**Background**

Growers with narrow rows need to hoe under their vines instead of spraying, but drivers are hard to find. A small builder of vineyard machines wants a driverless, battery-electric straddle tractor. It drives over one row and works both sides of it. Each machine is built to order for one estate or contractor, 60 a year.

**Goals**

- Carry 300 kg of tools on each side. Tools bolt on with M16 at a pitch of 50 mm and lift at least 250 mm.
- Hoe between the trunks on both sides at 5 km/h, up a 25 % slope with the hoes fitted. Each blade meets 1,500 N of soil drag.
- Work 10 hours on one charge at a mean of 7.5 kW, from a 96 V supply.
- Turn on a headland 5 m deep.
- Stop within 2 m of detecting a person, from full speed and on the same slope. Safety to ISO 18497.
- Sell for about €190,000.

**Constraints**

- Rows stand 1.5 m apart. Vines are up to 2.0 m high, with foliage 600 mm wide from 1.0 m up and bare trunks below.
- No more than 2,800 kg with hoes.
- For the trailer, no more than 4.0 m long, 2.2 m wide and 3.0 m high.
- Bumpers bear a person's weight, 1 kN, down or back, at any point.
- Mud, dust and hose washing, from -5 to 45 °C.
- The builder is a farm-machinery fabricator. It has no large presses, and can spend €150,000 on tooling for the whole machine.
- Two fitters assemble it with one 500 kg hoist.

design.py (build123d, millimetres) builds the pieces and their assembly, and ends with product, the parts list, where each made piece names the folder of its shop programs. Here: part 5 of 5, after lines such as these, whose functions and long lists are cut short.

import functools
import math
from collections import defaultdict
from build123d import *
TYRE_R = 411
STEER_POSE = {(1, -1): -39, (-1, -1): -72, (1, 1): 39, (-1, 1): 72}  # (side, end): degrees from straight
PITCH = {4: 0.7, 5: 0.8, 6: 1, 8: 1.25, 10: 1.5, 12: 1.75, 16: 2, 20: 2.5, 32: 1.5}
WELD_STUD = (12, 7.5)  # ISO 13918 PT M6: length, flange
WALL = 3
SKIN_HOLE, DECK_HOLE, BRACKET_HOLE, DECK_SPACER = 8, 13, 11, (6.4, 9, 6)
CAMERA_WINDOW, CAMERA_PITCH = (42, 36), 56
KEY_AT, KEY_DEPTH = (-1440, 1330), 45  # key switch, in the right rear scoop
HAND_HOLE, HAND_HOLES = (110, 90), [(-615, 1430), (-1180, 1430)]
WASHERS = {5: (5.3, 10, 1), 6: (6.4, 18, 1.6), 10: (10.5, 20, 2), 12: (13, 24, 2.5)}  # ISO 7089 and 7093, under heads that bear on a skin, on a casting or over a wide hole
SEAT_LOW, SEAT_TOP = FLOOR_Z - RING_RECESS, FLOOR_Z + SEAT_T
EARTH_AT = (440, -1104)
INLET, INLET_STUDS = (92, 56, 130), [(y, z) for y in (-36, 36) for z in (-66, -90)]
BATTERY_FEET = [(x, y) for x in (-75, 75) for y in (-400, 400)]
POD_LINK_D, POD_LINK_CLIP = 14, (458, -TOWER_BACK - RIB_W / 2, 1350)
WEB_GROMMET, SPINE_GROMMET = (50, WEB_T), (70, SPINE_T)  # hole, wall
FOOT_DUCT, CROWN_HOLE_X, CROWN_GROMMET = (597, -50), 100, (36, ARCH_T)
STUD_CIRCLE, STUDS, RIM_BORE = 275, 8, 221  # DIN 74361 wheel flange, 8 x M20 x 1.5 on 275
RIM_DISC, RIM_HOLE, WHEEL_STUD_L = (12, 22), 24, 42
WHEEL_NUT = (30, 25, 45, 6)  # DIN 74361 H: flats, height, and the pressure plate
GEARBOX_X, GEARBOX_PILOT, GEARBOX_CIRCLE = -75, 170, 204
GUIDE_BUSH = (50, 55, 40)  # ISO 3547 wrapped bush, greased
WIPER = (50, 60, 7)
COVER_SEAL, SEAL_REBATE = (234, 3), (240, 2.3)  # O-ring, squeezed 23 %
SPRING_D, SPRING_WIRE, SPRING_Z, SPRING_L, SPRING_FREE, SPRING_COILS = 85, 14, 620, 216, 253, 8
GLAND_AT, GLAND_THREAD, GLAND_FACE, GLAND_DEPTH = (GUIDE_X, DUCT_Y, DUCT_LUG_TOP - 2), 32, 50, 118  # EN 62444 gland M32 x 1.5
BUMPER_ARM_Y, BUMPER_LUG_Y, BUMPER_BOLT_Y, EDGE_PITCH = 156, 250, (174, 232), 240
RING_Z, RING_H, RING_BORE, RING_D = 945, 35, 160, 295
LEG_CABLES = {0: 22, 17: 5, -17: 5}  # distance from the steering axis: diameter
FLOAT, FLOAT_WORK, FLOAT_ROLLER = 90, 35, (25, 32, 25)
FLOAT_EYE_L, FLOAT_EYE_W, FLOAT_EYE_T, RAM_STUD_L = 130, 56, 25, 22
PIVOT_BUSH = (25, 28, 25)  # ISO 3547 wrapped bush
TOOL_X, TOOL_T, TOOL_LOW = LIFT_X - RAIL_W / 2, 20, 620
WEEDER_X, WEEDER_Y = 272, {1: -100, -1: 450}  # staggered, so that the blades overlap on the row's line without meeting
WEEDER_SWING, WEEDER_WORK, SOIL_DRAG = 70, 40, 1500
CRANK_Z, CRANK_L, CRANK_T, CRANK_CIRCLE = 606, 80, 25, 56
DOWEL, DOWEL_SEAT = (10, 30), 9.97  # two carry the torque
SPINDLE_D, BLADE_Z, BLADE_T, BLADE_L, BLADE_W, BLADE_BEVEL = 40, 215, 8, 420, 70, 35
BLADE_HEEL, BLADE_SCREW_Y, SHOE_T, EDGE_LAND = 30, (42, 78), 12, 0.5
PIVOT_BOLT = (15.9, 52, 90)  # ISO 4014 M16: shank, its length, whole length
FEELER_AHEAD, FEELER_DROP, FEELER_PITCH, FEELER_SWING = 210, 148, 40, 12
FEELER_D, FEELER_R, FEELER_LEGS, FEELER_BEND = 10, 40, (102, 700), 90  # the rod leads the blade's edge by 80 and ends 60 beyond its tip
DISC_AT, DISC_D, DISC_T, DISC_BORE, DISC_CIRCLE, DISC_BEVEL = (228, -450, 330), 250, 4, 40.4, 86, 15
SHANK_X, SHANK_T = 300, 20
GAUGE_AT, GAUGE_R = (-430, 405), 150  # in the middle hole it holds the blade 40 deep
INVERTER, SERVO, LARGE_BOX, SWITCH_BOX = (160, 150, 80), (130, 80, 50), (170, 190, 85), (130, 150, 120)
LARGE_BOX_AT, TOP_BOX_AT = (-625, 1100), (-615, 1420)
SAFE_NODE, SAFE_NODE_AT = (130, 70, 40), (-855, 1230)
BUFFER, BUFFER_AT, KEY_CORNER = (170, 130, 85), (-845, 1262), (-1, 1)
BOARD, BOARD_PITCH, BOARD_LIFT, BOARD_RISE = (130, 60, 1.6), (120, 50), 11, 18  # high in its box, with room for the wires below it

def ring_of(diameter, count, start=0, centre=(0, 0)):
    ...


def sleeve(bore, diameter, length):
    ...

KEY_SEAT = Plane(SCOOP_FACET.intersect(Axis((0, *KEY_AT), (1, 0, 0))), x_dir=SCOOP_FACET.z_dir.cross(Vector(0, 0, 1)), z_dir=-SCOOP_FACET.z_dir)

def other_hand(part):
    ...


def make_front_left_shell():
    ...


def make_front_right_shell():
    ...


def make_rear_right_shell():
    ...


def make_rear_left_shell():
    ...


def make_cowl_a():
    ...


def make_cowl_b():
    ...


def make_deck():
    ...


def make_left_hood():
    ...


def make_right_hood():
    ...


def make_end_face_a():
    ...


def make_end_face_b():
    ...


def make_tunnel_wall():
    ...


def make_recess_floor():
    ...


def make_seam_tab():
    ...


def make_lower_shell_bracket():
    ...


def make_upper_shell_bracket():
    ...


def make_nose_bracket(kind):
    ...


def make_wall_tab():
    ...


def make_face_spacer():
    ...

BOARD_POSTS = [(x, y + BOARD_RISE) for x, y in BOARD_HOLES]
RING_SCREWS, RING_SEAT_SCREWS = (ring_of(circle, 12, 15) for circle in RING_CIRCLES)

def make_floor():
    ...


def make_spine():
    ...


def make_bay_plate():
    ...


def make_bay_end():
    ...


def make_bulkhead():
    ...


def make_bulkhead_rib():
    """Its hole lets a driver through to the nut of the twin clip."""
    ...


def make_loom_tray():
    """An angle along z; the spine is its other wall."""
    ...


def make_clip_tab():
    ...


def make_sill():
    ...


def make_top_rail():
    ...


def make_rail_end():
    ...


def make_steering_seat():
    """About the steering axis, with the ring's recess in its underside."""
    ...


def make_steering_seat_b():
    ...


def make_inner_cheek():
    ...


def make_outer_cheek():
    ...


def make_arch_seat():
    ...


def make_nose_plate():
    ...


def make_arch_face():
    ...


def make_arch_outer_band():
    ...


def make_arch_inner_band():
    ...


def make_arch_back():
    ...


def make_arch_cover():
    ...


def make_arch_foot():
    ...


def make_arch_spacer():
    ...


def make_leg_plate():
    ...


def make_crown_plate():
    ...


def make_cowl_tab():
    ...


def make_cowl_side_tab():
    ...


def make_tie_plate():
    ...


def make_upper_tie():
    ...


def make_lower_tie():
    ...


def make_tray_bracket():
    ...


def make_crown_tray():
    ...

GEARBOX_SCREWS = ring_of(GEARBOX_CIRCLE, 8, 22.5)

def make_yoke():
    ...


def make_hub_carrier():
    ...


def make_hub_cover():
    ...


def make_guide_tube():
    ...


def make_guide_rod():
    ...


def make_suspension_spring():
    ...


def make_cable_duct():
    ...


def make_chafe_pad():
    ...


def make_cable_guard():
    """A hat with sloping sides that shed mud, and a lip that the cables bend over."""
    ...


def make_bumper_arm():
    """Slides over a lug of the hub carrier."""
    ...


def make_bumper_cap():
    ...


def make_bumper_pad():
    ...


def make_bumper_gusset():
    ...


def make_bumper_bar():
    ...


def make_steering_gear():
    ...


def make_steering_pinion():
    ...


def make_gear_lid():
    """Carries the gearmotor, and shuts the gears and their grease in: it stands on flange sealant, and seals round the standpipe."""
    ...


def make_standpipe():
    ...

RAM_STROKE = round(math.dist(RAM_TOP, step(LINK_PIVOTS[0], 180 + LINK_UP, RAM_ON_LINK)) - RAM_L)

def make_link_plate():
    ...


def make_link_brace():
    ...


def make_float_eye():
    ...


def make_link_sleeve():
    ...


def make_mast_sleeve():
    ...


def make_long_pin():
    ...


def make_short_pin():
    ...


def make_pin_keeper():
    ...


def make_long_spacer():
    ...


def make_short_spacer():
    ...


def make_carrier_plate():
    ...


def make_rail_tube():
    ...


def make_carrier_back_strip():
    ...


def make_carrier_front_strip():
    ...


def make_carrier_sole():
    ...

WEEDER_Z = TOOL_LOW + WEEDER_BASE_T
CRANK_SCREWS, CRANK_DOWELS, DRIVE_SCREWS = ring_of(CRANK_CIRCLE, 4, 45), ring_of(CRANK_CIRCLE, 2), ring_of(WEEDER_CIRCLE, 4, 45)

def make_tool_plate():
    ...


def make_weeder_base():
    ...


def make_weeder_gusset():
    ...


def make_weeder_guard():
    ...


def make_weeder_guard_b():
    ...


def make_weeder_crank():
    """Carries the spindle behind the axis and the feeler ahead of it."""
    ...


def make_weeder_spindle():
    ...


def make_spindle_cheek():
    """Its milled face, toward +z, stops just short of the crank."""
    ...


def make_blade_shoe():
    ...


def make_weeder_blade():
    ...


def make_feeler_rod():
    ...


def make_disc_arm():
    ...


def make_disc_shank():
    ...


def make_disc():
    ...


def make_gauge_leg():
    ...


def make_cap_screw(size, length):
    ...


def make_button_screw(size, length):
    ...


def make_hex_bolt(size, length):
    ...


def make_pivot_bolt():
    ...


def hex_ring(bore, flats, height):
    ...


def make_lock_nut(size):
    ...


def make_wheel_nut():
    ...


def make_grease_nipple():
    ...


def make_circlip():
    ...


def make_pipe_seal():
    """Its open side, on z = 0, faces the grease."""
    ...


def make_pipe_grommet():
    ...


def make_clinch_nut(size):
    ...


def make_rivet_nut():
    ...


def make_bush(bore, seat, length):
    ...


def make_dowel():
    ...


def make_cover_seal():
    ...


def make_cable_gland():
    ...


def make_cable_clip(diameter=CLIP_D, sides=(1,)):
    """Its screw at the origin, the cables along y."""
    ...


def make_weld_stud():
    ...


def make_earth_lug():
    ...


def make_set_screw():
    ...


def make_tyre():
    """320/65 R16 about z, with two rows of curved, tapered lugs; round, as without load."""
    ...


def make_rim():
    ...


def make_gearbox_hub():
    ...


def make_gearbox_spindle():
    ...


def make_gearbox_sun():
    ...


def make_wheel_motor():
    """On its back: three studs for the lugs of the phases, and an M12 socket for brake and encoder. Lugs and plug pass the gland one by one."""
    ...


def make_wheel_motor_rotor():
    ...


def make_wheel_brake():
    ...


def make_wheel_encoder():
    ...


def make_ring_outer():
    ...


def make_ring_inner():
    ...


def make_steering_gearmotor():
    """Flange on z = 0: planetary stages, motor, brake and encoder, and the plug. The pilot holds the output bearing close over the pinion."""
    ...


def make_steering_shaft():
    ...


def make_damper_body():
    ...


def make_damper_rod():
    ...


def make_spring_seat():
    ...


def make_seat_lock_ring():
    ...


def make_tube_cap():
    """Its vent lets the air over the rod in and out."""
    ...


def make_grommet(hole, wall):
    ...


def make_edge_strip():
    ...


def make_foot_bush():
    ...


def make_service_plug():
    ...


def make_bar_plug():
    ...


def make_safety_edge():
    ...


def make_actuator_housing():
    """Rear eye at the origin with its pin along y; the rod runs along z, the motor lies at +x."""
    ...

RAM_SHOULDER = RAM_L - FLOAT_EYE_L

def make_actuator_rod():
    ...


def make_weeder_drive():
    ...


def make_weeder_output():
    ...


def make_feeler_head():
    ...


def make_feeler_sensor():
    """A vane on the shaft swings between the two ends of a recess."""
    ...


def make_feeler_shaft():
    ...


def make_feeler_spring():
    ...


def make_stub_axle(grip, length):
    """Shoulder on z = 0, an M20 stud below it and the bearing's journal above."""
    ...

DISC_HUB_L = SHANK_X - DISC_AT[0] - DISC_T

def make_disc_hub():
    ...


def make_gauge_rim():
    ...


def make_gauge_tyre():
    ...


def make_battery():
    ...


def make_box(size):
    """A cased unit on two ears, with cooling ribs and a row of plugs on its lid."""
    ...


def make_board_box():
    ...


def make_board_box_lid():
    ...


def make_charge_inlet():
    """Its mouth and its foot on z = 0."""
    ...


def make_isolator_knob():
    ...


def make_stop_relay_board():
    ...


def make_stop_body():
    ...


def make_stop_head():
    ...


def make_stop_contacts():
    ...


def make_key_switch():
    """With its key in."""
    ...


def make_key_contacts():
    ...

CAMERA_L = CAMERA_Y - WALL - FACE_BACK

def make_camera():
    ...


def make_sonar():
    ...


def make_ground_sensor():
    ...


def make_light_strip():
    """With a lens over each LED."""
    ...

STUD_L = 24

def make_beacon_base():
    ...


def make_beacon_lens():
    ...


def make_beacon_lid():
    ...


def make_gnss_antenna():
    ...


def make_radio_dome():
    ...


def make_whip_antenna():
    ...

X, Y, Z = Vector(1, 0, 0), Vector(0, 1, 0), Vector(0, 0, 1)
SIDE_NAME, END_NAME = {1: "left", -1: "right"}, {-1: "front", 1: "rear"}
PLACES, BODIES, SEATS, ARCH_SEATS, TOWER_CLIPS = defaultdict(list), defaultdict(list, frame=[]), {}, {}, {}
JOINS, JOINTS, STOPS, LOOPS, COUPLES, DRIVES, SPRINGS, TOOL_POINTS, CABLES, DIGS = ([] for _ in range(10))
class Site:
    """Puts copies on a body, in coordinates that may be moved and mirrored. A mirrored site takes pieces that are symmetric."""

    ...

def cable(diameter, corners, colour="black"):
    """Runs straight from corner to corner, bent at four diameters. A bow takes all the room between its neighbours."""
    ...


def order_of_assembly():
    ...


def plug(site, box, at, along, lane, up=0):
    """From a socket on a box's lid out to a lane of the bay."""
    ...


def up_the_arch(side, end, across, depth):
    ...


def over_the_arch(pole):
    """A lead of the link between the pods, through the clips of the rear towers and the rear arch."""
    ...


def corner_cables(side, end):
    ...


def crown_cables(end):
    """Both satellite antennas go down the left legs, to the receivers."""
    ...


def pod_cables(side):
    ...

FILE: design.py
def lay_cables():
    for side, end in STEER_POSE:
        corner_cables(side, end)
    for k in (1, -1):
        pod_cables(k)
        crown_cables(k)
    box_end, inlet_end = TOP_BOX_AT[0] - SWITCH_BOX[0] / 2, HAND_HOLES[1][0] + INLET[0] / 2
    for pole in (1, -1):
        x = 484 + 12 * pole
        cable(POD_LINK_D, over_the_arch(pole), "orange")
        cable(20, Site(end=1).route((x, inlet_end, 1413), (x, box_end, 1413)), "orange")
    cable(8, Site(end=1).route((450, inlet_end, 1413), (450, -930, 1413), (405, -880, 1380), (398, -880, 1200)) + plug(Site(end=1), LARGE_BOX, LARGE_BOX_AT, -20, 405)[::-1])
    cable(5, plug(Site(end=1), LARGE_BOX, LARGE_BOX_AT, 15, 465) + Site(end=1).route((465, LARGE_BOX_AT[0] + 15, TOP_BOX_AT[1] - SWITCH_BOX[1] / 2)))  # charge contactor
    x, y = EARTH_AT[0] - 17, EARTH_AT[1]
    cable(8, Site(end=1).route((x, inlet_end, 1430), (x, y, 1430), (x, y, SEAT_TOP + 21)), "green")
    cable(8, plug(Site(), LARGE_BOX, LARGE_BOX_AT, 45, 455) + plug(Site(), SAFE_NODE, SAFE_NODE_AT, 10, 470)[::-1])
    keyed = Site(side=KEY_CORNER[0], end=KEY_CORNER[1])
    cable(8, plug(keyed, LARGE_BOX, LARGE_BOX_AT, -45, 440) + plug(keyed, BUFFER, BUFFER_AT, 65, 440)[::-1])
    lead = keyed.route(*[KEY_SEAT.offset(-back).origin for back in (KEY_DEPTH, 140)], (720, -1370, 1270), (470, -1330, 1210), (460, -900, 1210))
    cable(5, lead + plug(keyed, BUFFER, BUFFER_AT, -20, 460)[::-1])
    data = [plug(front, LARGE_BOX, LARGE_BOX_AT, 68, 450) + front.route((450, -557, 1200), (460, -800, 1260), (460, -1200, 1270)) + up_the_arch(front.side, -1, -10, 0)
            for front in (Site(side=side) for side in SIDE_NAME)]
    cable(8, data[0] + data[1][::-1])


# ================================================================ Pieces
BLUE, TOOL_BLUE, BLACK, TRIM = "#0f55d8 paint", "#1d3fa8 paint", "#2f2f31 paint", "#38383a plastic"
S355, S235, ALUMINIUM, STAINLESS = "structural steel S355", "mild steel S235", "aluminium 5052-H32", "stainless steel 304"


def made(material, finish, *names, folder=None):
    return {name: {"folder": folder or name.lower().replace(" ", "_"), "material": material, "finish": finish} for name in names}


def sold(description, **parts):
    """A bought unit. Each part: (material, finish, grams) and perhaps its threads."""
    return {name.replace("_", " "): dict(zip(("bought", "material", "finish", "grams", "threads"), (description, *data))) for name, data in parts.items()}


def threads(size, points, low, high, male=False, pitch=None):
    return [{"male": male, "d": size, "pitch": pitch or PITCH[size], "from": [*at, low], "to": [*at, high]} for at in points]


def standard_parts():
    """Screws of M10 and over are class 10.9 and their washers 300 HV, the other screws 8.8. Those without a lock nut have a locking patch.
    Those that clamp plastic take 2 N m, and the two through a weeder's spindle are only drawn snug."""
    norms = {"Cap screw": "ISO4762", "Button screw": "ISO7380", "Black screw": "ISO7380", "Hex bolt": "ISO4017", "Nut": "ISO4032", "Lock nut": "ISO7040", "Clinch nut": "CLINCH",
             "Clinch stud": "STUD", "Set screw": "ISO4026", "Washer": "ISO7089"}
    dark = ("Black screw M5x12", "Black screw M6x10", "Black screw M6x16", "Washer M5")
    return {name: {"bought": f"{norms[kind]} {size}", "finish": "blackened steel" if name in dark else "zinc steel"}
            for name in PLACES for kind, _, size in [name.rpartition(" ")] if kind in norms and name not in PIECES}


CENTRE = [(0, 0)]
STUD = threads(16, CENTRE, 0, -STUD_L, True)
PIECES = {
    **made(S355, BLACK, "Floor", "Spine", "Bay plate", "Bay end", "Bulkhead", "Sill", "Top rail", "Rail end", "Steering seat", "Steering seat B", "Inner cheek", "Outer cheek", "Arch seat",
           "Bulkhead rib", "Nose plate", "Arch face", "Arch outer band", "Arch inner band", "Arch back", "Arch foot", "Arch spacer", "Tray bracket", "Tie plate", "Upper tie", "Lower tie",
           "Guide tube", "Link plate", "Link sleeve", "Mast sleeve", "Carrier plate", "Carrier back strip", "Carrier front strip", "Carrier sole", "Weeder base",
           "Weeder gusset", "Gauge leg", "Rail tube", "Link brace", "Bumper arm", "Bumper cap", "Bumper bar", "Bumper gusset", "Bumper pad"),
    **made(S235, BLACK, "Cowl tab", "Cowl side tab", "Cable duct", "Cable guard", "Loom tray", "Clip tab", "Weeder guard", "Weeder guard B", "Hub cover"),
    **made(S355, BLACK, "Weeder plate", folder="tool_plate"),
    **made(S355, TOOL_BLUE, "Disc plate", folder="tool_plate"),
    **made(S355, TOOL_BLUE, "Weeder crank", "Weeder spindle", "Spindle cheek", "Blade shoe", "Disc arm", "Disc shank"),
    **made("alloy steel 42CrMo4", "zinc steel", "Long pin", "Short pin"),
    **made(S355, "zinc steel", "Pin keeper", "Float eye"),
    **made("stainless spring steel 301", "stainless steel", "Feeler rod"),
    **made(STAINLESS, "stainless steel", "Long spacer", "Short spacer", "Face spacer", "Standpipe", "Lower shell bracket", "Upper shell bracket",
           "Nose bracket", "Ear bracket", "Scoop bracket"),
    **made(ALUMINIUM, BLACK, "Tunnel wall", "Arch cover", "Leg plate", "Crown plate", "Crown tray", "Recess floor"),
    **made(ALUMINIUM, "aluminium", "Seam tab", "Wall tab"),
    **made("aluminium A356", BLACK, "Yoke", "Hub carrier", "Gear lid"),
    **made("hardened shaft steel", "chrome", "Guide rod"),
    **made("alloy steel 42CrMo4", "blackened steel", "Steering gear", "Steering pinion"),
    **made("spring steel", "#1e8fe0 paint", "Suspension spring"),
    **made("wear steel 450 HB", "#8a8172 paint", "Weeder blade", "Disc"),
    **made("acetal (POM)", "black plastic", "Chafe pad"),
    **made("ABS", BLUE, "Front left shell", "Front right shell", "Rear left shell", "Rear right shell", "Cowl A", "Cowl B", "Deck"),
    **made("ASA", TRIM, "End face A", "End face B", "Left hood", "Right hood"),
    **made("FR4", "green plastic", "Stop relay board"),
    **sold("farm wheel 10 x 16, 8 holes, with radial tyre 320/65 R16", Rim=("steel", "black paint", 16000), Tyre=("rubber NR", "#3d3832 rubber", 31000)),
    **sold("planetary wheel gearbox 85:1, 2200 N m, with tapered roller bearings, face seal and towing disconnect under its centre cap",
           Gearbox_spindle=("ductile iron", "black paint", 17000, threads(12, GEARBOX_SCREWS, GEARBOX_X, GEARBOX_X + 20)),
           Gearbox_hub=("ductile iron", "#1747b8 paint", 24000, threads(20, ring_of(STUD_CIRCLE, STUDS), RIM_DISC[0] + 5, RIM_DISC[0] + WHEEL_STUD_L, True, 1.5)),
           Gearbox_sun=("steel", "ground steel", 1400)),
    **sold("permanent-magnet motor 96 V 5 kW, 16 N m, with 23 N m spring brake, encoder and temperature sensor", Wheel_motor=("aluminium", "aluminium", 12500),
           Wheel_motor_rotor=("steel", "ground steel", 5800), Wheel_brake=("steel", "zinc steel", 3200), Wheel_encoder=("aluminium", "black plastic", 120)),
    **sold("sealed crossed roller slewing ring 160 x 295 x 35, static 173 kN", Slewing_ring_outer=("bearing steel", "blackened steel", 6500),
           Slewing_ring_inner=("bearing steel", "blackened steel", 4900, threads(10, RING_SCREWS, 0, RING_H))),
    **sold("servo planetary slewing gear motor 96 V 750 W, 185:1, splined output on tapered rollers for 25 kN, with brake and multi-turn absolute encoder",
           Steering_gearmotor=("steel", "grey paint", 19000), Steering_shaft=("steel", "ground steel", 2000)),
    **sold("shaft circlip DIN 471 42 x 1.75, groove 39.5 x 1.85", Circlip=("spring steel", "blackened spring steel", 6.5)),
    **sold("rotary shaft seal 80 x 100 x 10, type A, nbr", Pipe_seal=("rubber NBR", "black rubber", 62)),
    **sold("split grommet for a bore of 74, a cable of 22 and two of 5", Pipe_grommet=("rubber EPDM", "black rubber", 68)),
    **sold("straight cone-headed grease nipple, M6 thread", Grease_nipple=("zinc steel", "zinc steel", 3.1, threads(6, CENTRE, -5.5, 0, True))),
    **sold("wheel nut DIN 74361 H M20 x 1.5 with pressure plate", **{"Nut M20x1.5": ("steel", "zinc steel", 125, threads(20, CENTRE, WHEEL_NUT[3], WHEEL_NUT[1], pitch=1.5))}),
    **sold("button head screw ISO 7380 M16 x 120, class 10.9", Button_screw_M16x120=("steel", "zinc steel", 210, threads(16, CENTRE, -120, -76, True))),
    **sold("hexagon bolt with shank ISO 4014 M16 x 90, class 10.9", Pivot_bolt_M16x90=("steel", "zinc steel", 172, threads(16, CENTRE, -PIVOT_BOLT[2], -PIVOT_BOLT[1], True))),
    **sold("sintered bronze bush 25 x 32 x 25", Float_roller=("sintered bronze SINT-A50, oil-soaked", "bronze", 52)),

    **sold("coil-over damper, 318 between eyes, stroke 60, with rubber end stops", Damper_body=("steel", "black paint", 1300, threads(50, CENTRE, 607, 660, True, 1.5)),
           Damper_rod=("steel", "blackened steel", 1100), Spring_seat=("steel", "blackened steel", 260, threads(50, CENTRE, SPRING_Z - 8, SPRING_Z, pitch=1.5)),
           Seat_lock_ring=("steel", "blackened steel", 80, threads(50, CENTRE, SPRING_Z - 13, SPRING_Z - 8, pitch=1.5))),
    **sold("wrapped composite bush 50 x 55 x 40 with grease pockets", Guide_bush=("steel with bronze and acetal lining", "bronze", 125)),
    **sold("wrapped composite bush 25 x 28 x 25", Pivot_bush=("steel with bronze and PTFE lining", "bronze", 23)),
    **sold("rod wiper 50 x 60 x 7 in a steel case", Wiper=("rubber NBR", "black rubber", 18)),
    "Cover seal": {"bought": f"ORING {COVER_SEAL[0]}x{COVER_SEAL[1]}", "material": "rubber NBR"},
    "Dowel": {"bought": f"ISO2338 {DOWEL[0]}x{DOWEL[1]}"},
    **sold("large or penny washer ISO7093 M6, 18 x 1.6", Washer_M6=("mild steel", "blackened steel", 2.8)),
    **sold("spacer sleeve 6.4 x 9 x 6", Deck_spacer=("steel", "zinc steel", 1.5)),
    **sold("blind rivet nut M6, flat head, sheet 0.5-3, steel", Rivet_nut=("steel", "zinc steel", 4.3, threads(6, CENTRE, -7.5, -14))),
    **sold("cable gland M32 x 1.5, wide range, cable 18 to 25 mm, nylon, IP68", Cable_gland=("PA6", "black plastic", 40, threads(GLAND_THREAD, CENTRE, 0, -11, True))),
    **sold("rubber-lined P-clip for a cable of 12, M6", Cable_clip=("steel", "black rubber", 10)),
    **sold("rubber-lined P-clip for a cable of 22, M6", Motor_cable_clip=("steel", "black rubber", 15)),
    **sold("rubber-lined twin clip for two cables of 14, M6", Twin_clip=("steel", "black rubber", 19)),
    **sold("weld stud M6 x 12, ISO 13918 PT, steel 4.8, copper plated", Weld_stud=(S235, "copper plated steel", 2.3, threads(6, CENTRE, 2, WELD_STUD[0], True))),
    **sold("edge protection strip for a wall of 4, 690 long", Edge_strip=("rubber EPDM", "black rubber", 55)),
    **sold("flanged cable bush for a hole of 70, 39 long", Foot_bush=("rubber EPDM", "black rubber", 42)),
    **sold("angled cable lug 25 mm2, M6", Earth_lug=("copper", "tin", 9)),
    **sold("round ribbed tube plug for a 55 bore, vented", Tube_cap=("LDPE", "black plastic", 20)),
    **sold("open grommet for a hole of 50 in a wall of 4", Web_grommet=("rubber EPDM", "black rubber", 10)),
    **sold("open grommet for a hole of 70 in a wall of 6", Spine_grommet=("rubber EPDM", "black rubber", 16)),
    **sold("open grommet for a hole of 36 in a wall of 4", Crown_grommet=("rubber EPDM", "black rubber", 7)),
    **sold("blanking grommet for a hand hole of 110 x 90", Service_plug=("rubber EPDM", "black rubber", 70)),
    **sold("square ribbed tube plug 40 x 40", Bar_plug=("LDPE", "black plastic", 10)),
    **sold("safety edge 430 long on an aluminium rail, 24 V, normally closed", Safety_edge=("aluminium", "#45423e rubber", 380, [
        {"male": False, "d": 6, "pitch": 1, "from": [0, 0, end * EDGE_PITCH / 2], "to": [12, 0, end * EDGE_PITCH / 2]} for end in (1, -1)])),
    **sold("ball-screw linear actuator 96 V 500 W, 10 kN, 30 mm/s, with a bushed eye, an M16 rod end, brake, limit switches and encoder", Actuator_housing=("aluminium", "black paint", 8500),
           Actuator_rod=("steel", "chrome", 2400, threads(16, CENTRE, RAM_SHOULDER, RAM_SHOULDER + RAM_STUD_L, True))),
    **sold("servo cycloidal gear drive 96 V 1.6 kW, 100:1, IP67, output bearing for 1600 N m, with encoder and a sensor socket in its hollow flange output",
           Weeder_drive=("aluminium", TOOL_BLUE, 14500, threads(10, DRIVE_SCREWS, 0, 22)),
           Weeder_output=("steel", "zinc steel", 2600, threads(10, CRANK_SCREWS, CRANK_Z - WEEDER_Z, CRANK_Z - WEEDER_Z + 18))),
    **sold("spring-return angle sensor 24 V with rod hub", Feeler_head=("aluminium", "black paint", 450, threads(8, ring_of(FEELER_PITCH, 2, 90), 0, -20)),
           Feeler_sensor=("aluminium", "#19b4d2 paint", 220), Feeler_spring=("steel", TOOL_BLUE, 300),
           Feeler_shaft=("stainless steel", "blackened steel", 350, threads(8, CENTRE, -FEELER_DROP - 15, -FEELER_DROP - FEELER_D / 2))),
    **sold("sealed disc hub bearing unit, M20 stud, 4 x M8", Disc_axle=("steel", "zinc steel", 700, threads(20, CENTRE, -SHANK_T - 27, 4 - SHANK_T, True)),
           Disc_hub=("steel", "grey paint", 1500, threads(8, ring_of(DISC_CIRCLE, 4), DISC_HUB_L, DISC_HUB_L - 12))),
    **sold("gauge wheel 300 x 100 with bearing and M20 stub axle", Gauge_axle=("steel", "zinc steel", 1100, threads(20, CENTRE, -TOOL_T - 27, 4 - TOOL_T, True)),
           Gauge_rim=("steel", "zinc steel", 2200), Gauge_tyre=("rubber NR", "#3d3832 rubber", 2400)),
    **sold("lithium battery pack 96 V 18.75 kWh in a sealed case, IP67, with fuse, protection (BMS) and thermistors", Battery=("aluminium", "aluminium", 135000, threads(10, BATTERY_FEET, 0, 22))),
    **sold("traction inverter 96 V, 120 A peak, IP65, with two-channel safe torque off and safe brake control", Traction_inverter=("aluminium", "aluminium", 2400)),
    **sold("servo drive 96 V, 60 A peak, IP65, with two-channel safe torque off and safe brake control", Servo_drive=("aluminium", "aluminium", 650)),
    **sold("navigation computer 24 V 40 W, IP65, with two RTK receivers, inertial unit and modem", Navigation_computer=("aluminium", "grey paint", 2800)),
    **sold("safety controller 24 V 10 W, IP65, 16 two-channel safe inputs, 8 safe outputs of 4 A, with network switch and remote stop receiver",
           Safety_controller=("aluminium", "yellow paint", 1900)),
    **sold("safe bus module 24 V 4 W, IP65, 16 two-channel safe inputs, 8 safe outputs of 4 A, with network switch", Safety_node=("aluminium", "yellow paint", 450)),
    **sold("DC charging inlet 150 V 320 A, touch-safe, with earth, pilot and 24 V auxiliary contacts", Charge_inlet=("PA6-GF30 V0", "black plastic", 650)),
    **sold("charge controller 96 V, IP65, with insulation monitor and drive interlock", Charger=("aluminium", "aluminium", 3600)),
    **sold("DC converter 96 V to 24 V 25 A, IP65", Converter=("aluminium", "aluminium", 2600)),
    **sold("buffer battery 24 V 10 Ah, lithium, IP65, with protection (BMS), thermistor, fuse and main relay", Buffer_battery=("aluminium", "grey paint", 2900)),
    **sold("contactor box 96 V 400 A, IP65, with two drive contactors in series, charge and link contactors, mirror contacts, "
           "a fuse for each outlet and the link, precharge and isolator switch",
           Contactor_box=("PA6-GF30 V0", "black plastic", 2600), Isolator_knob=("PA6", "red plastic", 50)),
    **sold("flanged enclosure 146 x 106 x 45, IP65, with M4 inserts and six membrane entries", Board_box=("PC V0", "grey plastic", 130, threads(4, BOARD_POSTS, BOARD_LIFT, BOARD_LIFT - 8)),
           Board_box_lid=("PC V0", "grey plastic", 60)),
    **sold("emergency stop button 22 mm, 32 mm head, twist release, 2 NC, on a yellow plate", Stop_body=("PA6", "#f5c400 plastic", 24, threads(22, CENTRE, -13, -0.5, True, 1.5)),
           Stop_head=("PA6", "#e0182a plastic", 12), Stop_contacts=("PA6", "grey plastic", 32, threads(22, CENTRE, -14, -WALL, pitch=1.5))),
    **sold("main key switch 24 V for a hole of 22.3, IP66, off and on, key comes out in off, with contact block", Key_switch=("brass", "nickel", 36, threads(22, CENTRE, -13, -0.5, True, 1.5)),
           Key_contacts=("PA6", "grey plastic", 34, threads(22, CENTRE, -14, -WALL, pitch=1.5))),
    **sold("safety depth camera 24 V 6 W, IP67, PL d, 90 x 70 degrees, protective field 4 m, two safe outputs",
           Camera=("aluminium", "#120c14 plastic", 320, threads(5, ring_of(CAMERA_PITCH, 2), CAMERA_L, CAMERA_L - 12))),
    **sold("safety ultrasonic sensor M18 24 V with nut, beam switched from 30 to 60 degrees, range 2.5 m, two safe outputs",
           Sonar=("brass", "#6d675c plastic", 70, threads(18, CENTRE, -32, -1, True, 1)),
           Sonar_nut=("brass", "nickel", 8, threads(18, CENTRE, 0, 4, pitch=1))),
    **sold("under-body obstacle sensor 24 V 3 W, IP67", Ground_sensor=("aluminium", "black plastic", 420)),
    **sold("LED light strip 24 V 6 W, white, potted", White_light=("PC", "white plastic", 90)),
    **sold("LED light strip 24 V 6 W, white, potted, other hand", White_light_B=("PC", "white plastic", 90)),
    **sold("LED light strip 24 V 6 W, red, potted", Red_light=("PC", "#ff3838 plastic", 90)),
    **sold("LED light strip 24 V 6 W, red, potted, other hand", Red_light_B=("PC", "#ff3838 plastic", 90)),
    **sold("LED beacon 24 V 5 W, amber, M16 stud", Beacon_base=("aluminium", "black plastic", 220, STUD), Beacon_lens=("PC", "#ff9a10 plastic", 80), Beacon_lid=("PC", "black plastic", 30)),
    **sold("multi-band GNSS antenna, M16 stud", GNSS_antenna=("aluminium", "black plastic", 150, STUD)),
    **sold("4G and Wi-Fi antenna dome, M16 stud", Radio_dome=("aluminium", "#4a4c4c plastic", 850, STUD)),
    **sold("remote stop whip antenna, M16 stud", Whip_antenna=("stainless steel", "black plastic", 90, STUD)),
}
BLADE_LEVER = CRANK_L - BLADE_HEEL + BLADE_L / 2
BLADE_MIDDLE = (WEEDER_X, WEEDER_Y[1] + BLADE_LEVER, BLADE_Z + BLADE_T / 2)


def all_wheels(joint, value):
    return {f"{END_NAME[end]} {SIDE_NAME[side]} {joint}": value(side, end) for side, end in STEER_POSE}


def both_lifts(stroke, ride):
    return {f"{side} {joint}": value for side in SIDE_NAME.values() for joint, value in (("lift", stroke), ("float", ride))}


def working(roll, **moves):
    trailing = {f"{side} {tool}": round(roll * TYRE_R / radius) for side in SIDE_NAME.values() for tool, radius in (("disc", DISC_D / 2), ("gauge wheel", GAUGE_R))}
    return {**all_wheels("wheel", lambda side, end: roll), **trailing, **{name.replace("_", " "): value for name, value in moves.items()}}


if __name__ == "__main__":
    ORDER = order_of_assembly()
    lay_cables()

    def copies(piece, shape):
        return [place * shape for place in PLACES[piece]]

    assembly = Compound(children=[
        *copies("Floor", make_floor()),  # Floor
        *copies("Spine", make_spine()),  # Spine
        *copies("Bay plate", make_bay_plate()),  # Bay plate
        *copies("Bay end", make_bay_end()),  # Bay end
        *copies("Bulkhead", make_bulkhead()),  # Bulkhead
        *copies("Bulkhead rib", make_bulkhead_rib()),  # Bulkhead rib
        *copies("Sill", make_sill()),  # Sill
        *copies("Top rail", make_top_rail()),  # Top rail
        *copies("Rail end", make_rail_end()),  # Rail end
        *copies("Steering seat", make_steering_seat()),  # Steering seat
        *copies("Steering seat B", make_steering_seat_b()),  # Steering seat B
        *copies("Inner cheek", make_inner_cheek()),  # Inner cheek
        *copies("Outer cheek", make_outer_cheek()),  # Outer cheek
        *copies("Arch seat", make_arch_seat()),  # Arch seat
        *copies("Nose plate", make_nose_plate()),  # Nose plate
        *copies("Arch face", make_arch_face()),  # Arch face
        *copies("Arch outer band", make_arch_outer_band()),  # Arch outer band
        *copies("Arch inner band", make_arch_inner_band()),  # Arch inner band
        *copies("Arch back", make_arch_back()),  # Arch back
        *copies("Arch foot", make_arch_foot()),  # Arch foot
        *copies("Arch spacer", make_arch_spacer()),  # Arch spacer
        *copies("Tray bracket", make_tray_bracket()),  # Tray bracket
        *copies("Tie plate", make_tie_plate()),  # Tie plate
        *copies("Upper tie", make_upper_tie()),  # Upper tie
        *copies("Lower tie", make_lower_tie()),  # Lower tie
        *copies("Guide tube", make_guide_tube()),  # Guide tube
        *copies("Link plate", make_link_plate()),  # Link plate
        *copies("Link sleeve", make_link_sleeve()),  # Link sleeve
        *copies("Mast sleeve", make_mast_sleeve()),  # Mast sleeve
        *copies("Carrier plate", make_carrier_plate()),  # Carrier plate
        *copies("Carrier back strip", make_carrier_back_strip()),  # Carrier back strip
        *copies("Carrier front strip", make_carrier_front_strip()),  # Carrier front strip
        *copies("Carrier sole", make_carrier_sole()),  # Carrier sole
        *copies("Weeder base", make_weeder_base()),  # Weeder base
        *copies("Weeder gusset", make_weeder_gusset()),  # Weeder gusset
        *copies("Gauge leg", make_gauge_leg()),  # Gauge leg
        *copies("Rail tube", make_rail_tube()),  # Rail tube
        *copies("Link brace", make_link_brace()),  # Link brace
        *copies("Bumper arm", make_bumper_arm()),  # Bumper arm
        *copies("Bumper cap", make_bumper_cap()),  # Bumper cap
        *copies("Bumper pad", make_bumper_pad()),  # Bumper pad
        *copies("Bumper gusset", make_bumper_gusset()),  # Bumper gusset
        *copies("Cowl tab", make_cowl_tab()),  # Cowl tab
        *copies("Cowl side tab", make_cowl_side_tab()),  # Cowl side tab
        *copies("Cable duct", make_cable_duct()),  # Cable duct
        *copies("Cable guard", make_cable_guard()),  # Cable guard
        *copies("Loom tray", make_loom_tray()),  # Loom tray
        *copies("Clip tab", make_clip_tab()),  # Clip tab
        *copies("Bumper bar", make_bumper_bar()),  # Bumper bar
        *copies("Weeder guard", make_weeder_guard()),  # Weeder guard
        *copies("Weeder guard B", make_weeder_guard_b()),  # Weeder guard B
        *copies("Hub cover", make_hub_cover()),  # Hub cover
        *copies("Weeder plate", make_tool_plate()),  # Weeder plate
        *copies("Disc plate", make_tool_plate()),  # Disc plate
        *copies("Weeder crank", make_weeder_crank()),  # Weeder crank
        *copies("Weeder spindle", make_weeder_spindle()),  # Weeder spindle
        *copies("Spindle cheek", make_spindle_cheek()),  # Spindle cheek
        *copies("Blade shoe", make_blade_shoe()),  # Blade shoe
        *copies("Disc arm", make_disc_arm()),  # Disc arm
        *copies("Disc shank", make_disc_shank()),  # Disc shank
        *copies("Long pin", make_long_pin()),  # Long pin
        *copies("Short pin", make_short_pin()),  # Short pin
        *copies("Pin keeper", make_pin_keeper()),  # Pin keeper
        *copies("Float eye", make_float_eye()),  # Float eye
        *copies("Feeler rod", make_feeler_rod()),  # Feeler rod
        *copies("Long spacer", make_long_spacer()),  # Long spacer
        *copies("Short spacer", make_short_spacer()),  # Short spacer
        *copies("Face spacer", make_face_spacer()),  # Face spacer
        *copies("Standpipe", make_standpipe()),  # Standpipe
        *copies("Lower shell bracket", make_lower_shell_bracket()),  # Lower shell bracket
        *copies("Upper shell bracket", make_upper_shell_bracket()),  # Upper shell bracket
        *copies("Nose bracket", make_nose_bracket("Nose")),  # Nose bracket
        *copies("Ear bracket", make_nose_bracket("Ear")),  # Ear bracket
        *copies("Scoop bracket", make_nose_bracket("Scoop")),  # Scoop bracket
        *copies("Tunnel wall", make_tunnel_wall()),  # Tunnel wall
        *copies("Recess floor", make_recess_floor()),  # Recess floor
        *copies("Seam tab", make_seam_tab()),  # Seam tab
        *copies("Wall tab", make_wall_tab()),  # Wall tab
        *copies("Arch cover", make_arch_cover()),  # Arch cover
        *copies("Leg plate", make_leg_plate()),  # Leg plate
        *copies("Crown plate", make_crown_plate()),  # Crown plate
        *copies("Crown tray", make_crown_tray()),  # Crown tray
        *copies("Gear lid", make_gear_lid()),  # Gear lid
        *copies("Yoke", make_yoke()),  # Yoke
        *copies("Hub carrier", make_hub_carrier()),  # Hub carrier
        *copies("Guide rod", make_guide_rod()),  # Guide rod
        *copies("Steering gear", make_steering_gear()),  # Steering gear
        *copies("Steering pinion", make_steering_pinion()),  # Steering pinion
        *copies("Suspension spring", make_suspension_spring()),  # Suspension spring
        *copies("Weeder blade", make_weeder_blade()),  # Weeder blade
        *copies("Disc", make_disc()),  # Disc
        *copies("Chafe pad", make_chafe_pad()),  # Chafe pad
        *copies("Front left shell", make_front_left_shell()),  # Front left shell
        *copies("Front right shell", make_front_right_shell()),  # Front right shell
        *copies("Rear left shell", make_rear_left_shell()),  # Rear left shell
        *copies("Rear right shell", make_rear_right_shell()),  # Rear right shell
        *copies("Cowl A", make_cowl_a()),  # Cowl A
        *copies("Cowl B", make_cowl_b()),  # Cowl B
        *copies("Deck", make_deck()),  # Deck
        *copies("End face A", make_end_face_a()),  # End face A
        *copies("End face B", make_end_face_b()),  # End face B
        *copies("Left hood", make_left_hood()),  # Left hood
        *copies("Right hood", make_right_hood()),  # Right hood
        *copies("Stop relay board", make_stop_relay_board()),  # Stop relay board
        *copies("Rim", make_rim()),  # Rim
        *copies("Tyre", make_tyre()),  # Tyre
        *copies("Gearbox spindle", make_gearbox_spindle()),  # Gearbox spindle
        *copies("Gearbox hub", make_gearbox_hub()),  # Gearbox hub
        *copies("Gearbox sun", make_gearbox_sun()),  # Gearbox sun
        *copies("Wheel motor", make_wheel_motor()),  # Wheel motor
        *copies("Wheel motor rotor", make_wheel_motor_rotor()),  # Wheel motor rotor
        *copies("Wheel brake", make_wheel_brake()),  # Wheel brake
        *copies("Wheel encoder", make_wheel_encoder()),  # Wheel encoder
        *copies("Slewing ring outer", make_ring_outer()),  # Slewing ring outer
        *copies("Slewing ring inner", make_ring_inner()),  # Slewing ring inner
        *copies("Steering gearmotor", make_steering_gearmotor()),  # Steering gearmotor
        *copies("Steering shaft", make_steering_shaft()),  # Steering shaft
        *copies("Circlip", make_circlip()),  # Circlip
        *copies("Pipe seal", make_pipe_seal()),  # Pipe seal
        *copies("Pipe grommet", make_pipe_grommet()),  # Pipe grommet
        *copies("Grease nipple", make_grease_nipple()),  # Grease nipple
        *copies("Damper body", make_damper_body()),  # Damper body
        *copies("Damper rod", make_damper_rod()),  # Damper rod
        *copies("Spring seat", make_spring_seat()),  # Spring seat
        *copies("Seat lock ring", make_seat_lock_ring()),  # Seat lock ring
        *copies("Guide bush", make_bush(*GUIDE_BUSH)),  # Guide bush
        *copies("Pivot bush", make_bush(*PIVOT_BUSH)),  # Pivot bush
        *copies("Wiper", make_bush(*WIPER)),  # Wiper
        *copies("Cover seal", make_cover_seal()),  # Cover seal
        *copies("Dowel", make_dowel()),  # Dowel
        *copies("Washer M6", sleeve(*WASHERS[6])),  # Washer M6
        *copies("Deck spacer", sleeve(*DECK_SPACER)),  # Deck spacer
        *copies("Rivet nut", make_rivet_nut()),  # Rivet nut
        *copies("Cable gland", make_cable_gland()),  # Cable gland
        *copies("Cable clip", make_cable_clip()),  # Cable clip
        *copies("Motor cable clip", make_cable_clip(LEG_CABLES[0])),  # Motor cable clip
        *copies("Twin clip", make_cable_clip(POD_LINK_D, (1, -1))),  # Twin clip
        *copies("Weld stud", make_weld_stud()),  # Weld stud
        *copies("Edge strip", make_edge_strip()),  # Edge strip
        *copies("Foot bush", make_foot_bush()),  # Foot bush
        *copies("Earth lug", make_earth_lug()),  # Earth lug
        *copies("Tube cap", make_tube_cap()),  # Tube cap
        *copies("Web grommet", make_grommet(*WEB_GROMMET)),  # Web grommet
        *copies("Spine grommet", make_grommet(*SPINE_GROMMET)),  # Spine grommet
        *copies("Crown grommet", make_grommet(*CROWN_GROMMET)),  # Crown grommet
        *copies("Service plug", make_service_plug()),  # Service plug
        *copies("Bar plug", make_bar_plug()),  # Bar plug
        *copies("Safety edge", make_safety_edge()),  # Safety edge
        *copies("Actuator housing", make_actuator_housing()),  # Actuator housing
        *copies("Actuator rod", make_actuator_rod()),  # Actuator rod
        *copies("Float roller", sleeve(*FLOAT_ROLLER)),  # Float roller
        *copies("Weeder drive", make_weeder_drive()),  # Weeder drive
        *copies("Weeder output", make_weeder_output()),  # Weeder output
        *copies("Feeler head", make_feeler_head()),  # Feeler head
        *copies("Feeler sensor", make_feeler_sensor()),  # Feeler sensor
        *copies("Feeler spring", make_feeler_spring()),  # Feeler spring
        *copies("Feeler shaft", make_feeler_shaft()),  # Feeler shaft
        *copies("Disc axle", make_stub_axle(SHANK_T, 50)),  # Disc axle
        *copies("Disc hub", make_disc_hub()),  # Disc hub
        *copies("Gauge axle", make_stub_axle(TOOL_T, 85)),  # Gauge axle
        *copies("Gauge rim", make_gauge_rim()),  # Gauge rim
        *copies("Gauge tyre", make_gauge_tyre()),  # Gauge tyre
        *copies("Battery", make_battery()),  # Battery
        *copies("Traction inverter", make_box(INVERTER)),  # Traction inverter
        *copies("Servo drive", make_box(SERVO)),  # Servo drive
        *copies("Navigation computer", make_box(LARGE_BOX)),  # Navigation computer
        *copies("Safety controller", make_box(LARGE_BOX)),  # Safety controller
        *copies("Safety node", make_box(SAFE_NODE)),  # Safety node
        *copies("Charge inlet", make_charge_inlet()),  # Charge inlet
        *copies("Charger", make_box(LARGE_BOX)),  # Charger
        *copies("Converter", make_box(LARGE_BOX)),  # Converter
        *copies("Buffer battery", make_box(BUFFER)),  # Buffer battery
        *copies("Contactor box", make_box(SWITCH_BOX)),  # Contactor box
        *copies("Isolator knob", make_isolator_knob()),  # Isolator knob
        *copies("Board box", make_board_box()),  # Board box
        *copies("Board box lid", make_board_box_lid()),  # Board box lid
        *copies("Stop body", make_stop_body()),  # Stop body
        *copies("Stop head", make_stop_head()),  # Stop head
        *copies("Stop contacts", make_stop_contacts()),  # Stop contacts
        *copies("Key switch", make_key_switch()),  # Key switch
        *copies("Key contacts", make_key_contacts()),  # Key contacts
        *copies("Camera", make_camera()),  # Camera
        *copies("Sonar", make_sonar()),  # Sonar
        *copies("Sonar nut", hex_ring(18, 24, 4)),  # Sonar nut
        *copies("Ground sensor", make_ground_sensor()),  # Ground sensor
        *copies("White light", make_light_strip()),  # White light
        *copies("White light B", other_hand(make_light_strip())),  # White light B
        *copies("Red light", make_light_strip()),  # Red light
        *copies("Red light B", other_hand(make_light_strip())),  # Red light B
        *copies("Beacon base", make_beacon_base()),  # Beacon base
        *copies("Beacon lens", make_beacon_lens()),  # Beacon lens
        *copies("Beacon lid", make_beacon_lid()),  # Beacon lid
        *copies("GNSS antenna", make_gnss_antenna()),  # GNSS antenna
        *copies("Radio dome", make_radio_dome()),  # Radio dome
        *copies("Whip antenna", make_whip_antenna()),  # Whip antenna
        *copies("Black screw M5x12", make_button_screw(5, 12)),  # Black screw M5x12
        *copies("Black screw M6x10", make_button_screw(6, 10)),  # Black screw M6x10
        *copies("Black screw M6x16", make_button_screw(6, 16)),  # Black screw M6x16
        *copies("Button screw M16x120", make_button_screw(16, 120)),  # Button screw M16x120
        *copies("Button screw M5x12", make_button_screw(5, 12)),  # Button screw M5x12
        *copies("Button screw M5x6", make_button_screw(5, 6)),  # Button screw M5x6
        *copies("Button screw M6x10", make_button_screw(6, 10)),  # Button screw M6x10
        *copies("Button screw M6x12", make_button_screw(6, 12)),  # Button screw M6x12
        *copies("Button screw M6x16", make_button_screw(6, 16)),  # Button screw M6x16
        *copies("Button screw M6x25", make_button_screw(6, 25)),  # Button screw M6x25
        *copies("Button screw M6x8", make_button_screw(6, 8)),  # Button screw M6x8
        *copies("Button screw M8x20", make_button_screw(8, 20)),  # Button screw M8x20
        *copies("Cap screw M10x30", make_cap_screw(10, 30)),  # Cap screw M10x30
        *copies("Cap screw M10x35", make_cap_screw(10, 35)),  # Cap screw M10x35
        *copies("Cap screw M10x40", make_cap_screw(10, 40)),  # Cap screw M10x40
        *copies("Cap screw M10x50", make_cap_screw(10, 50)),  # Cap screw M10x50
        *copies("Cap screw M10x55", make_cap_screw(10, 55)),  # Cap screw M10x55
        *copies("Cap screw M12x40", make_cap_screw(12, 40)),  # Cap screw M12x40
        *copies("Cap screw M12x50", make_cap_screw(12, 50)),  # Cap screw M12x50
        *copies("Cap screw M12x60", make_cap_screw(12, 60)),  # Cap screw M12x60
        *copies("Cap screw M12x90", make_cap_screw(12, 90)),  # Cap screw M12x90
        *copies("Cap screw M4x8", make_cap_screw(4, 8)),  # Cap screw M4x8
        *copies("Cap screw M8x40", make_cap_screw(8, 40)),  # Cap screw M8x40
        *copies("Clinch nut M5", make_clinch_nut(5)),  # Clinch nut M5
        *copies("Clinch nut M6", make_clinch_nut(6)),  # Clinch nut M6
        *copies("Clinch stud M6x16", sleeve(0, 6, 16)),  # Clinch stud M6x16
        *copies("Hex bolt M10x20", make_hex_bolt(10, 20)),  # Hex bolt M10x20
        *copies("Hex bolt M16x110", make_hex_bolt(16, 110)),  # Hex bolt M16x110
        *copies("Hex bolt M16x35", make_hex_bolt(16, 35)),  # Hex bolt M16x35
        *copies("Pivot bolt M16x90", make_pivot_bolt()),  # Pivot bolt M16x90
        *copies("Hex bolt M16x90", make_hex_bolt(16, 90)),  # Hex bolt M16x90
        *copies("Hex bolt M8x16", make_hex_bolt(8, 16)),  # Hex bolt M8x16
        *copies("Hex bolt M6x70", make_hex_bolt(6, 70)),  # Hex bolt M6x70
        *copies("Lock nut M16", make_lock_nut(16)),  # Lock nut M16
        *copies("Lock nut M20", make_lock_nut(20)),  # Lock nut M20
        *copies("Lock nut M6", make_lock_nut(6)),  # Lock nut M6
        *copies("Lock nut M8", make_lock_nut(8)),  # Lock nut M8
        *copies("Nut M20x1.5", make_wheel_nut()),  # Nut M20x1.5
        *copies("Set screw M8x10", make_set_screw()),  # Set screw M8x10
        *copies("Washer M5", sleeve(*WASHERS[5])),  # Washer M5
        *copies("Washer M10", sleeve(*WASHERS[10])),  # Washer M10
        *copies("Washer M12", sleeve(*WASHERS[12])),  # Washer M12
    ])

    product = {
        "name": "Autonomous electric vineyard straddle tractor",
        "yearly": 60,
        "pieces": {**PIECES, **standard_parts()},
        "bodies": BODIES,
        "joins": JOINS,
        "joints": JOINTS,
        "stops": STOPS,
        "loops": LOOPS,
        "couples": COUPLES,
        "springs": SPRINGS,
        "drives": DRIVES,
        "tools": TOOL_POINTS,
        # 96 V rail, insulated from the frame and monitored: four packs (75 kWh, 150 A each), each on two orange leads of 14 (50 mm2) to the contactor box of its pod.
        #   Two more such leads link the boxes over the rear arch, through a 200 A fuse and a two-pole contactor at each end: a stop, or the key, leaves them dead.
        #   The inlet feeds the left box on two leads of 20 (95 mm2, 320 A: 80 % in two hours). Its earth goes to a screw of its own in the frame (green lead of 8).
        #   Its pilot and 24 V contacts go to the charge controller (cable of 8), so that the charging station wakes a machine whose packs and buffer are flat.
        #   Each pack's BMS (wake, cell voltages, temperatures, current limit) joins the bus at the controller of its pod, cable of 5.
        #   The charge controller sets the current by the four BMS, and works and reads back the charge contactor, cable of 5.
        #   Converter and charge controller: fused outlets ahead of the drive contactors, so that the controls stay alive in a stop, twin cables of 16.
        #   Behind the drive contactors each bay has two outlets: 63 A and a twin cable of 16 (10 mm2) for its inverter, 40 A and one of 12 (6 mm2) through both its servo drives.
        #   Wheel motor, brake and encoder (57 A, 80 A peak): the traction inverter in its bay, torsion-rated hybrid cable of 22 (3 x 10 mm2, 90 C, 20 W/m) down the steering axis.
        #   Steering gearmotor, brake and encoder (10 A, 20 A peak): a servo drive in its bay, hybrid cable of 10.
        #   Lift actuator, brake and encoder (7 A): a servo drive in the front bay, hybrid cable of 10.
        #   Weeder drive (19 A, 47 A peak) and its feeler: a servo drive in the rear bay, hybrid cable of 12 clipped along the lower link, and a lead of 5 under the crank.
        # 24 V rail: the converter (25 A) charges the buffer battery, whose main relay feeds the controllers and the safety node on cables of 8 that carry the bus too.
        #   The key switch (cable of 5) works that relay. On, the buffer wakes the packs; off, the rail, the lamps and the wake lines are dead, and each BMS opens its pack.
        #   The safety controller serves the right pod and its node the left. From there a cable of 6 runs through the three drives of each bay, with logic supply, bus,
        #   both channels of safe torque off, and the brakes' supply from a safe output. Two more take supply and stop channels to the stop relay board.
        #   Six stop buttons, eight safety edges, four cameras, four sonars and four ground sensors: two-channel safe inputs in their pod, cables of 5.
        #   Between the rows the sonars' beams are narrowed to the wheel track and 1 m; elsewhere they take in the tunnel's mouth too.
        #   Both satellite antennas: the navigation computer. The other antennas: the controller in the front bay of their pod. Cables of 5.
        #   Light strips: a fused output of the boards. Beacons: an output of the safety controller or its node, which warns before a start. Cables of 5.
        #   Two safe outputs in each pod hold the two force-guided relays of its board. Each relay feeds the coil of one drive contactor, and the first that of the link
        #   contactor too (cable of 6): for charging, the first alone is held.
        #   The relays' break contacts and the contactors' mirror contacts lie in one loop back to a safe input: with one of them welded, the machine does not start again.
        #   Any stop cuts the drives of both pods and closes the spring brakes, and it holds until it is reset from the remote control.
        # Each cable ends in the keyed plug of its unit, or on the terminals of a wheel motor or a board; the plugs, lugs and ties of the looms are left off
        "cables": CABLES,
        "order": ORDER,
        "digs": DIGS,
        "carries": [{"on": [tool["on"]], "newtons": 10 * tool["payload_kg"]} for tool in TOOL_POINTS],
        "show": [
            {"light": True, "seconds": 0.3},
            {"move": all_wheels("steering", lambda side, end: -STEER_POSE[side, end]), "seconds": 2},
            {"move": {**working(240, left_weeder=WEEDER_WORK, right_weeder=WEEDER_WORK), **both_lifts(RAM_STROKE - FLOAT_WORK, 0)}, "seconds": 2},
            {"move": {**working(290), **both_lifts(RAM_STROKE, FLOAT_WORK)}, "seconds": 0.4, "steady": True},
            {"move": working(360, left_feeler=3, left_weeder=16, front_right_suspension=25), "seconds": 0.6, "steady": True},
            {"move": working(430, left_feeler=0, left_weeder=WEEDER_WORK, right_feeler=3, right_weeder=16, front_right_suspension=0,
                             right_lift=RAM_STROKE, right_float=FLOAT_WORK + 16), "seconds": 0.6, "steady": True},
            {"move": {**working(500, right_feeler=0, right_weeder=WEEDER_WORK), **both_lifts(RAM_STROKE - FLOAT_WORK, 0)}, "seconds": 0.6, "steady": True},
            {"move": {**working(680, left_weeder=0, right_weeder=0), **both_lifts(0, 0)}, "seconds": 1.6},
        ],
        "spec": {"grams": 2520000, "volts": 96, "watts": 7500, "run_hours": 10, "loads": [
            {"on": "Weeder blade-1", "newtons": SOIL_DRAG, "way": Y, "at": BLADE_MIDDLE},
            {"joint": "left weeder", "newton_metres": round(SOIL_DRAG * BLADE_LEVER * math.sin(math.radians(WEEDER_SWING)) / 1000)}]},
    }
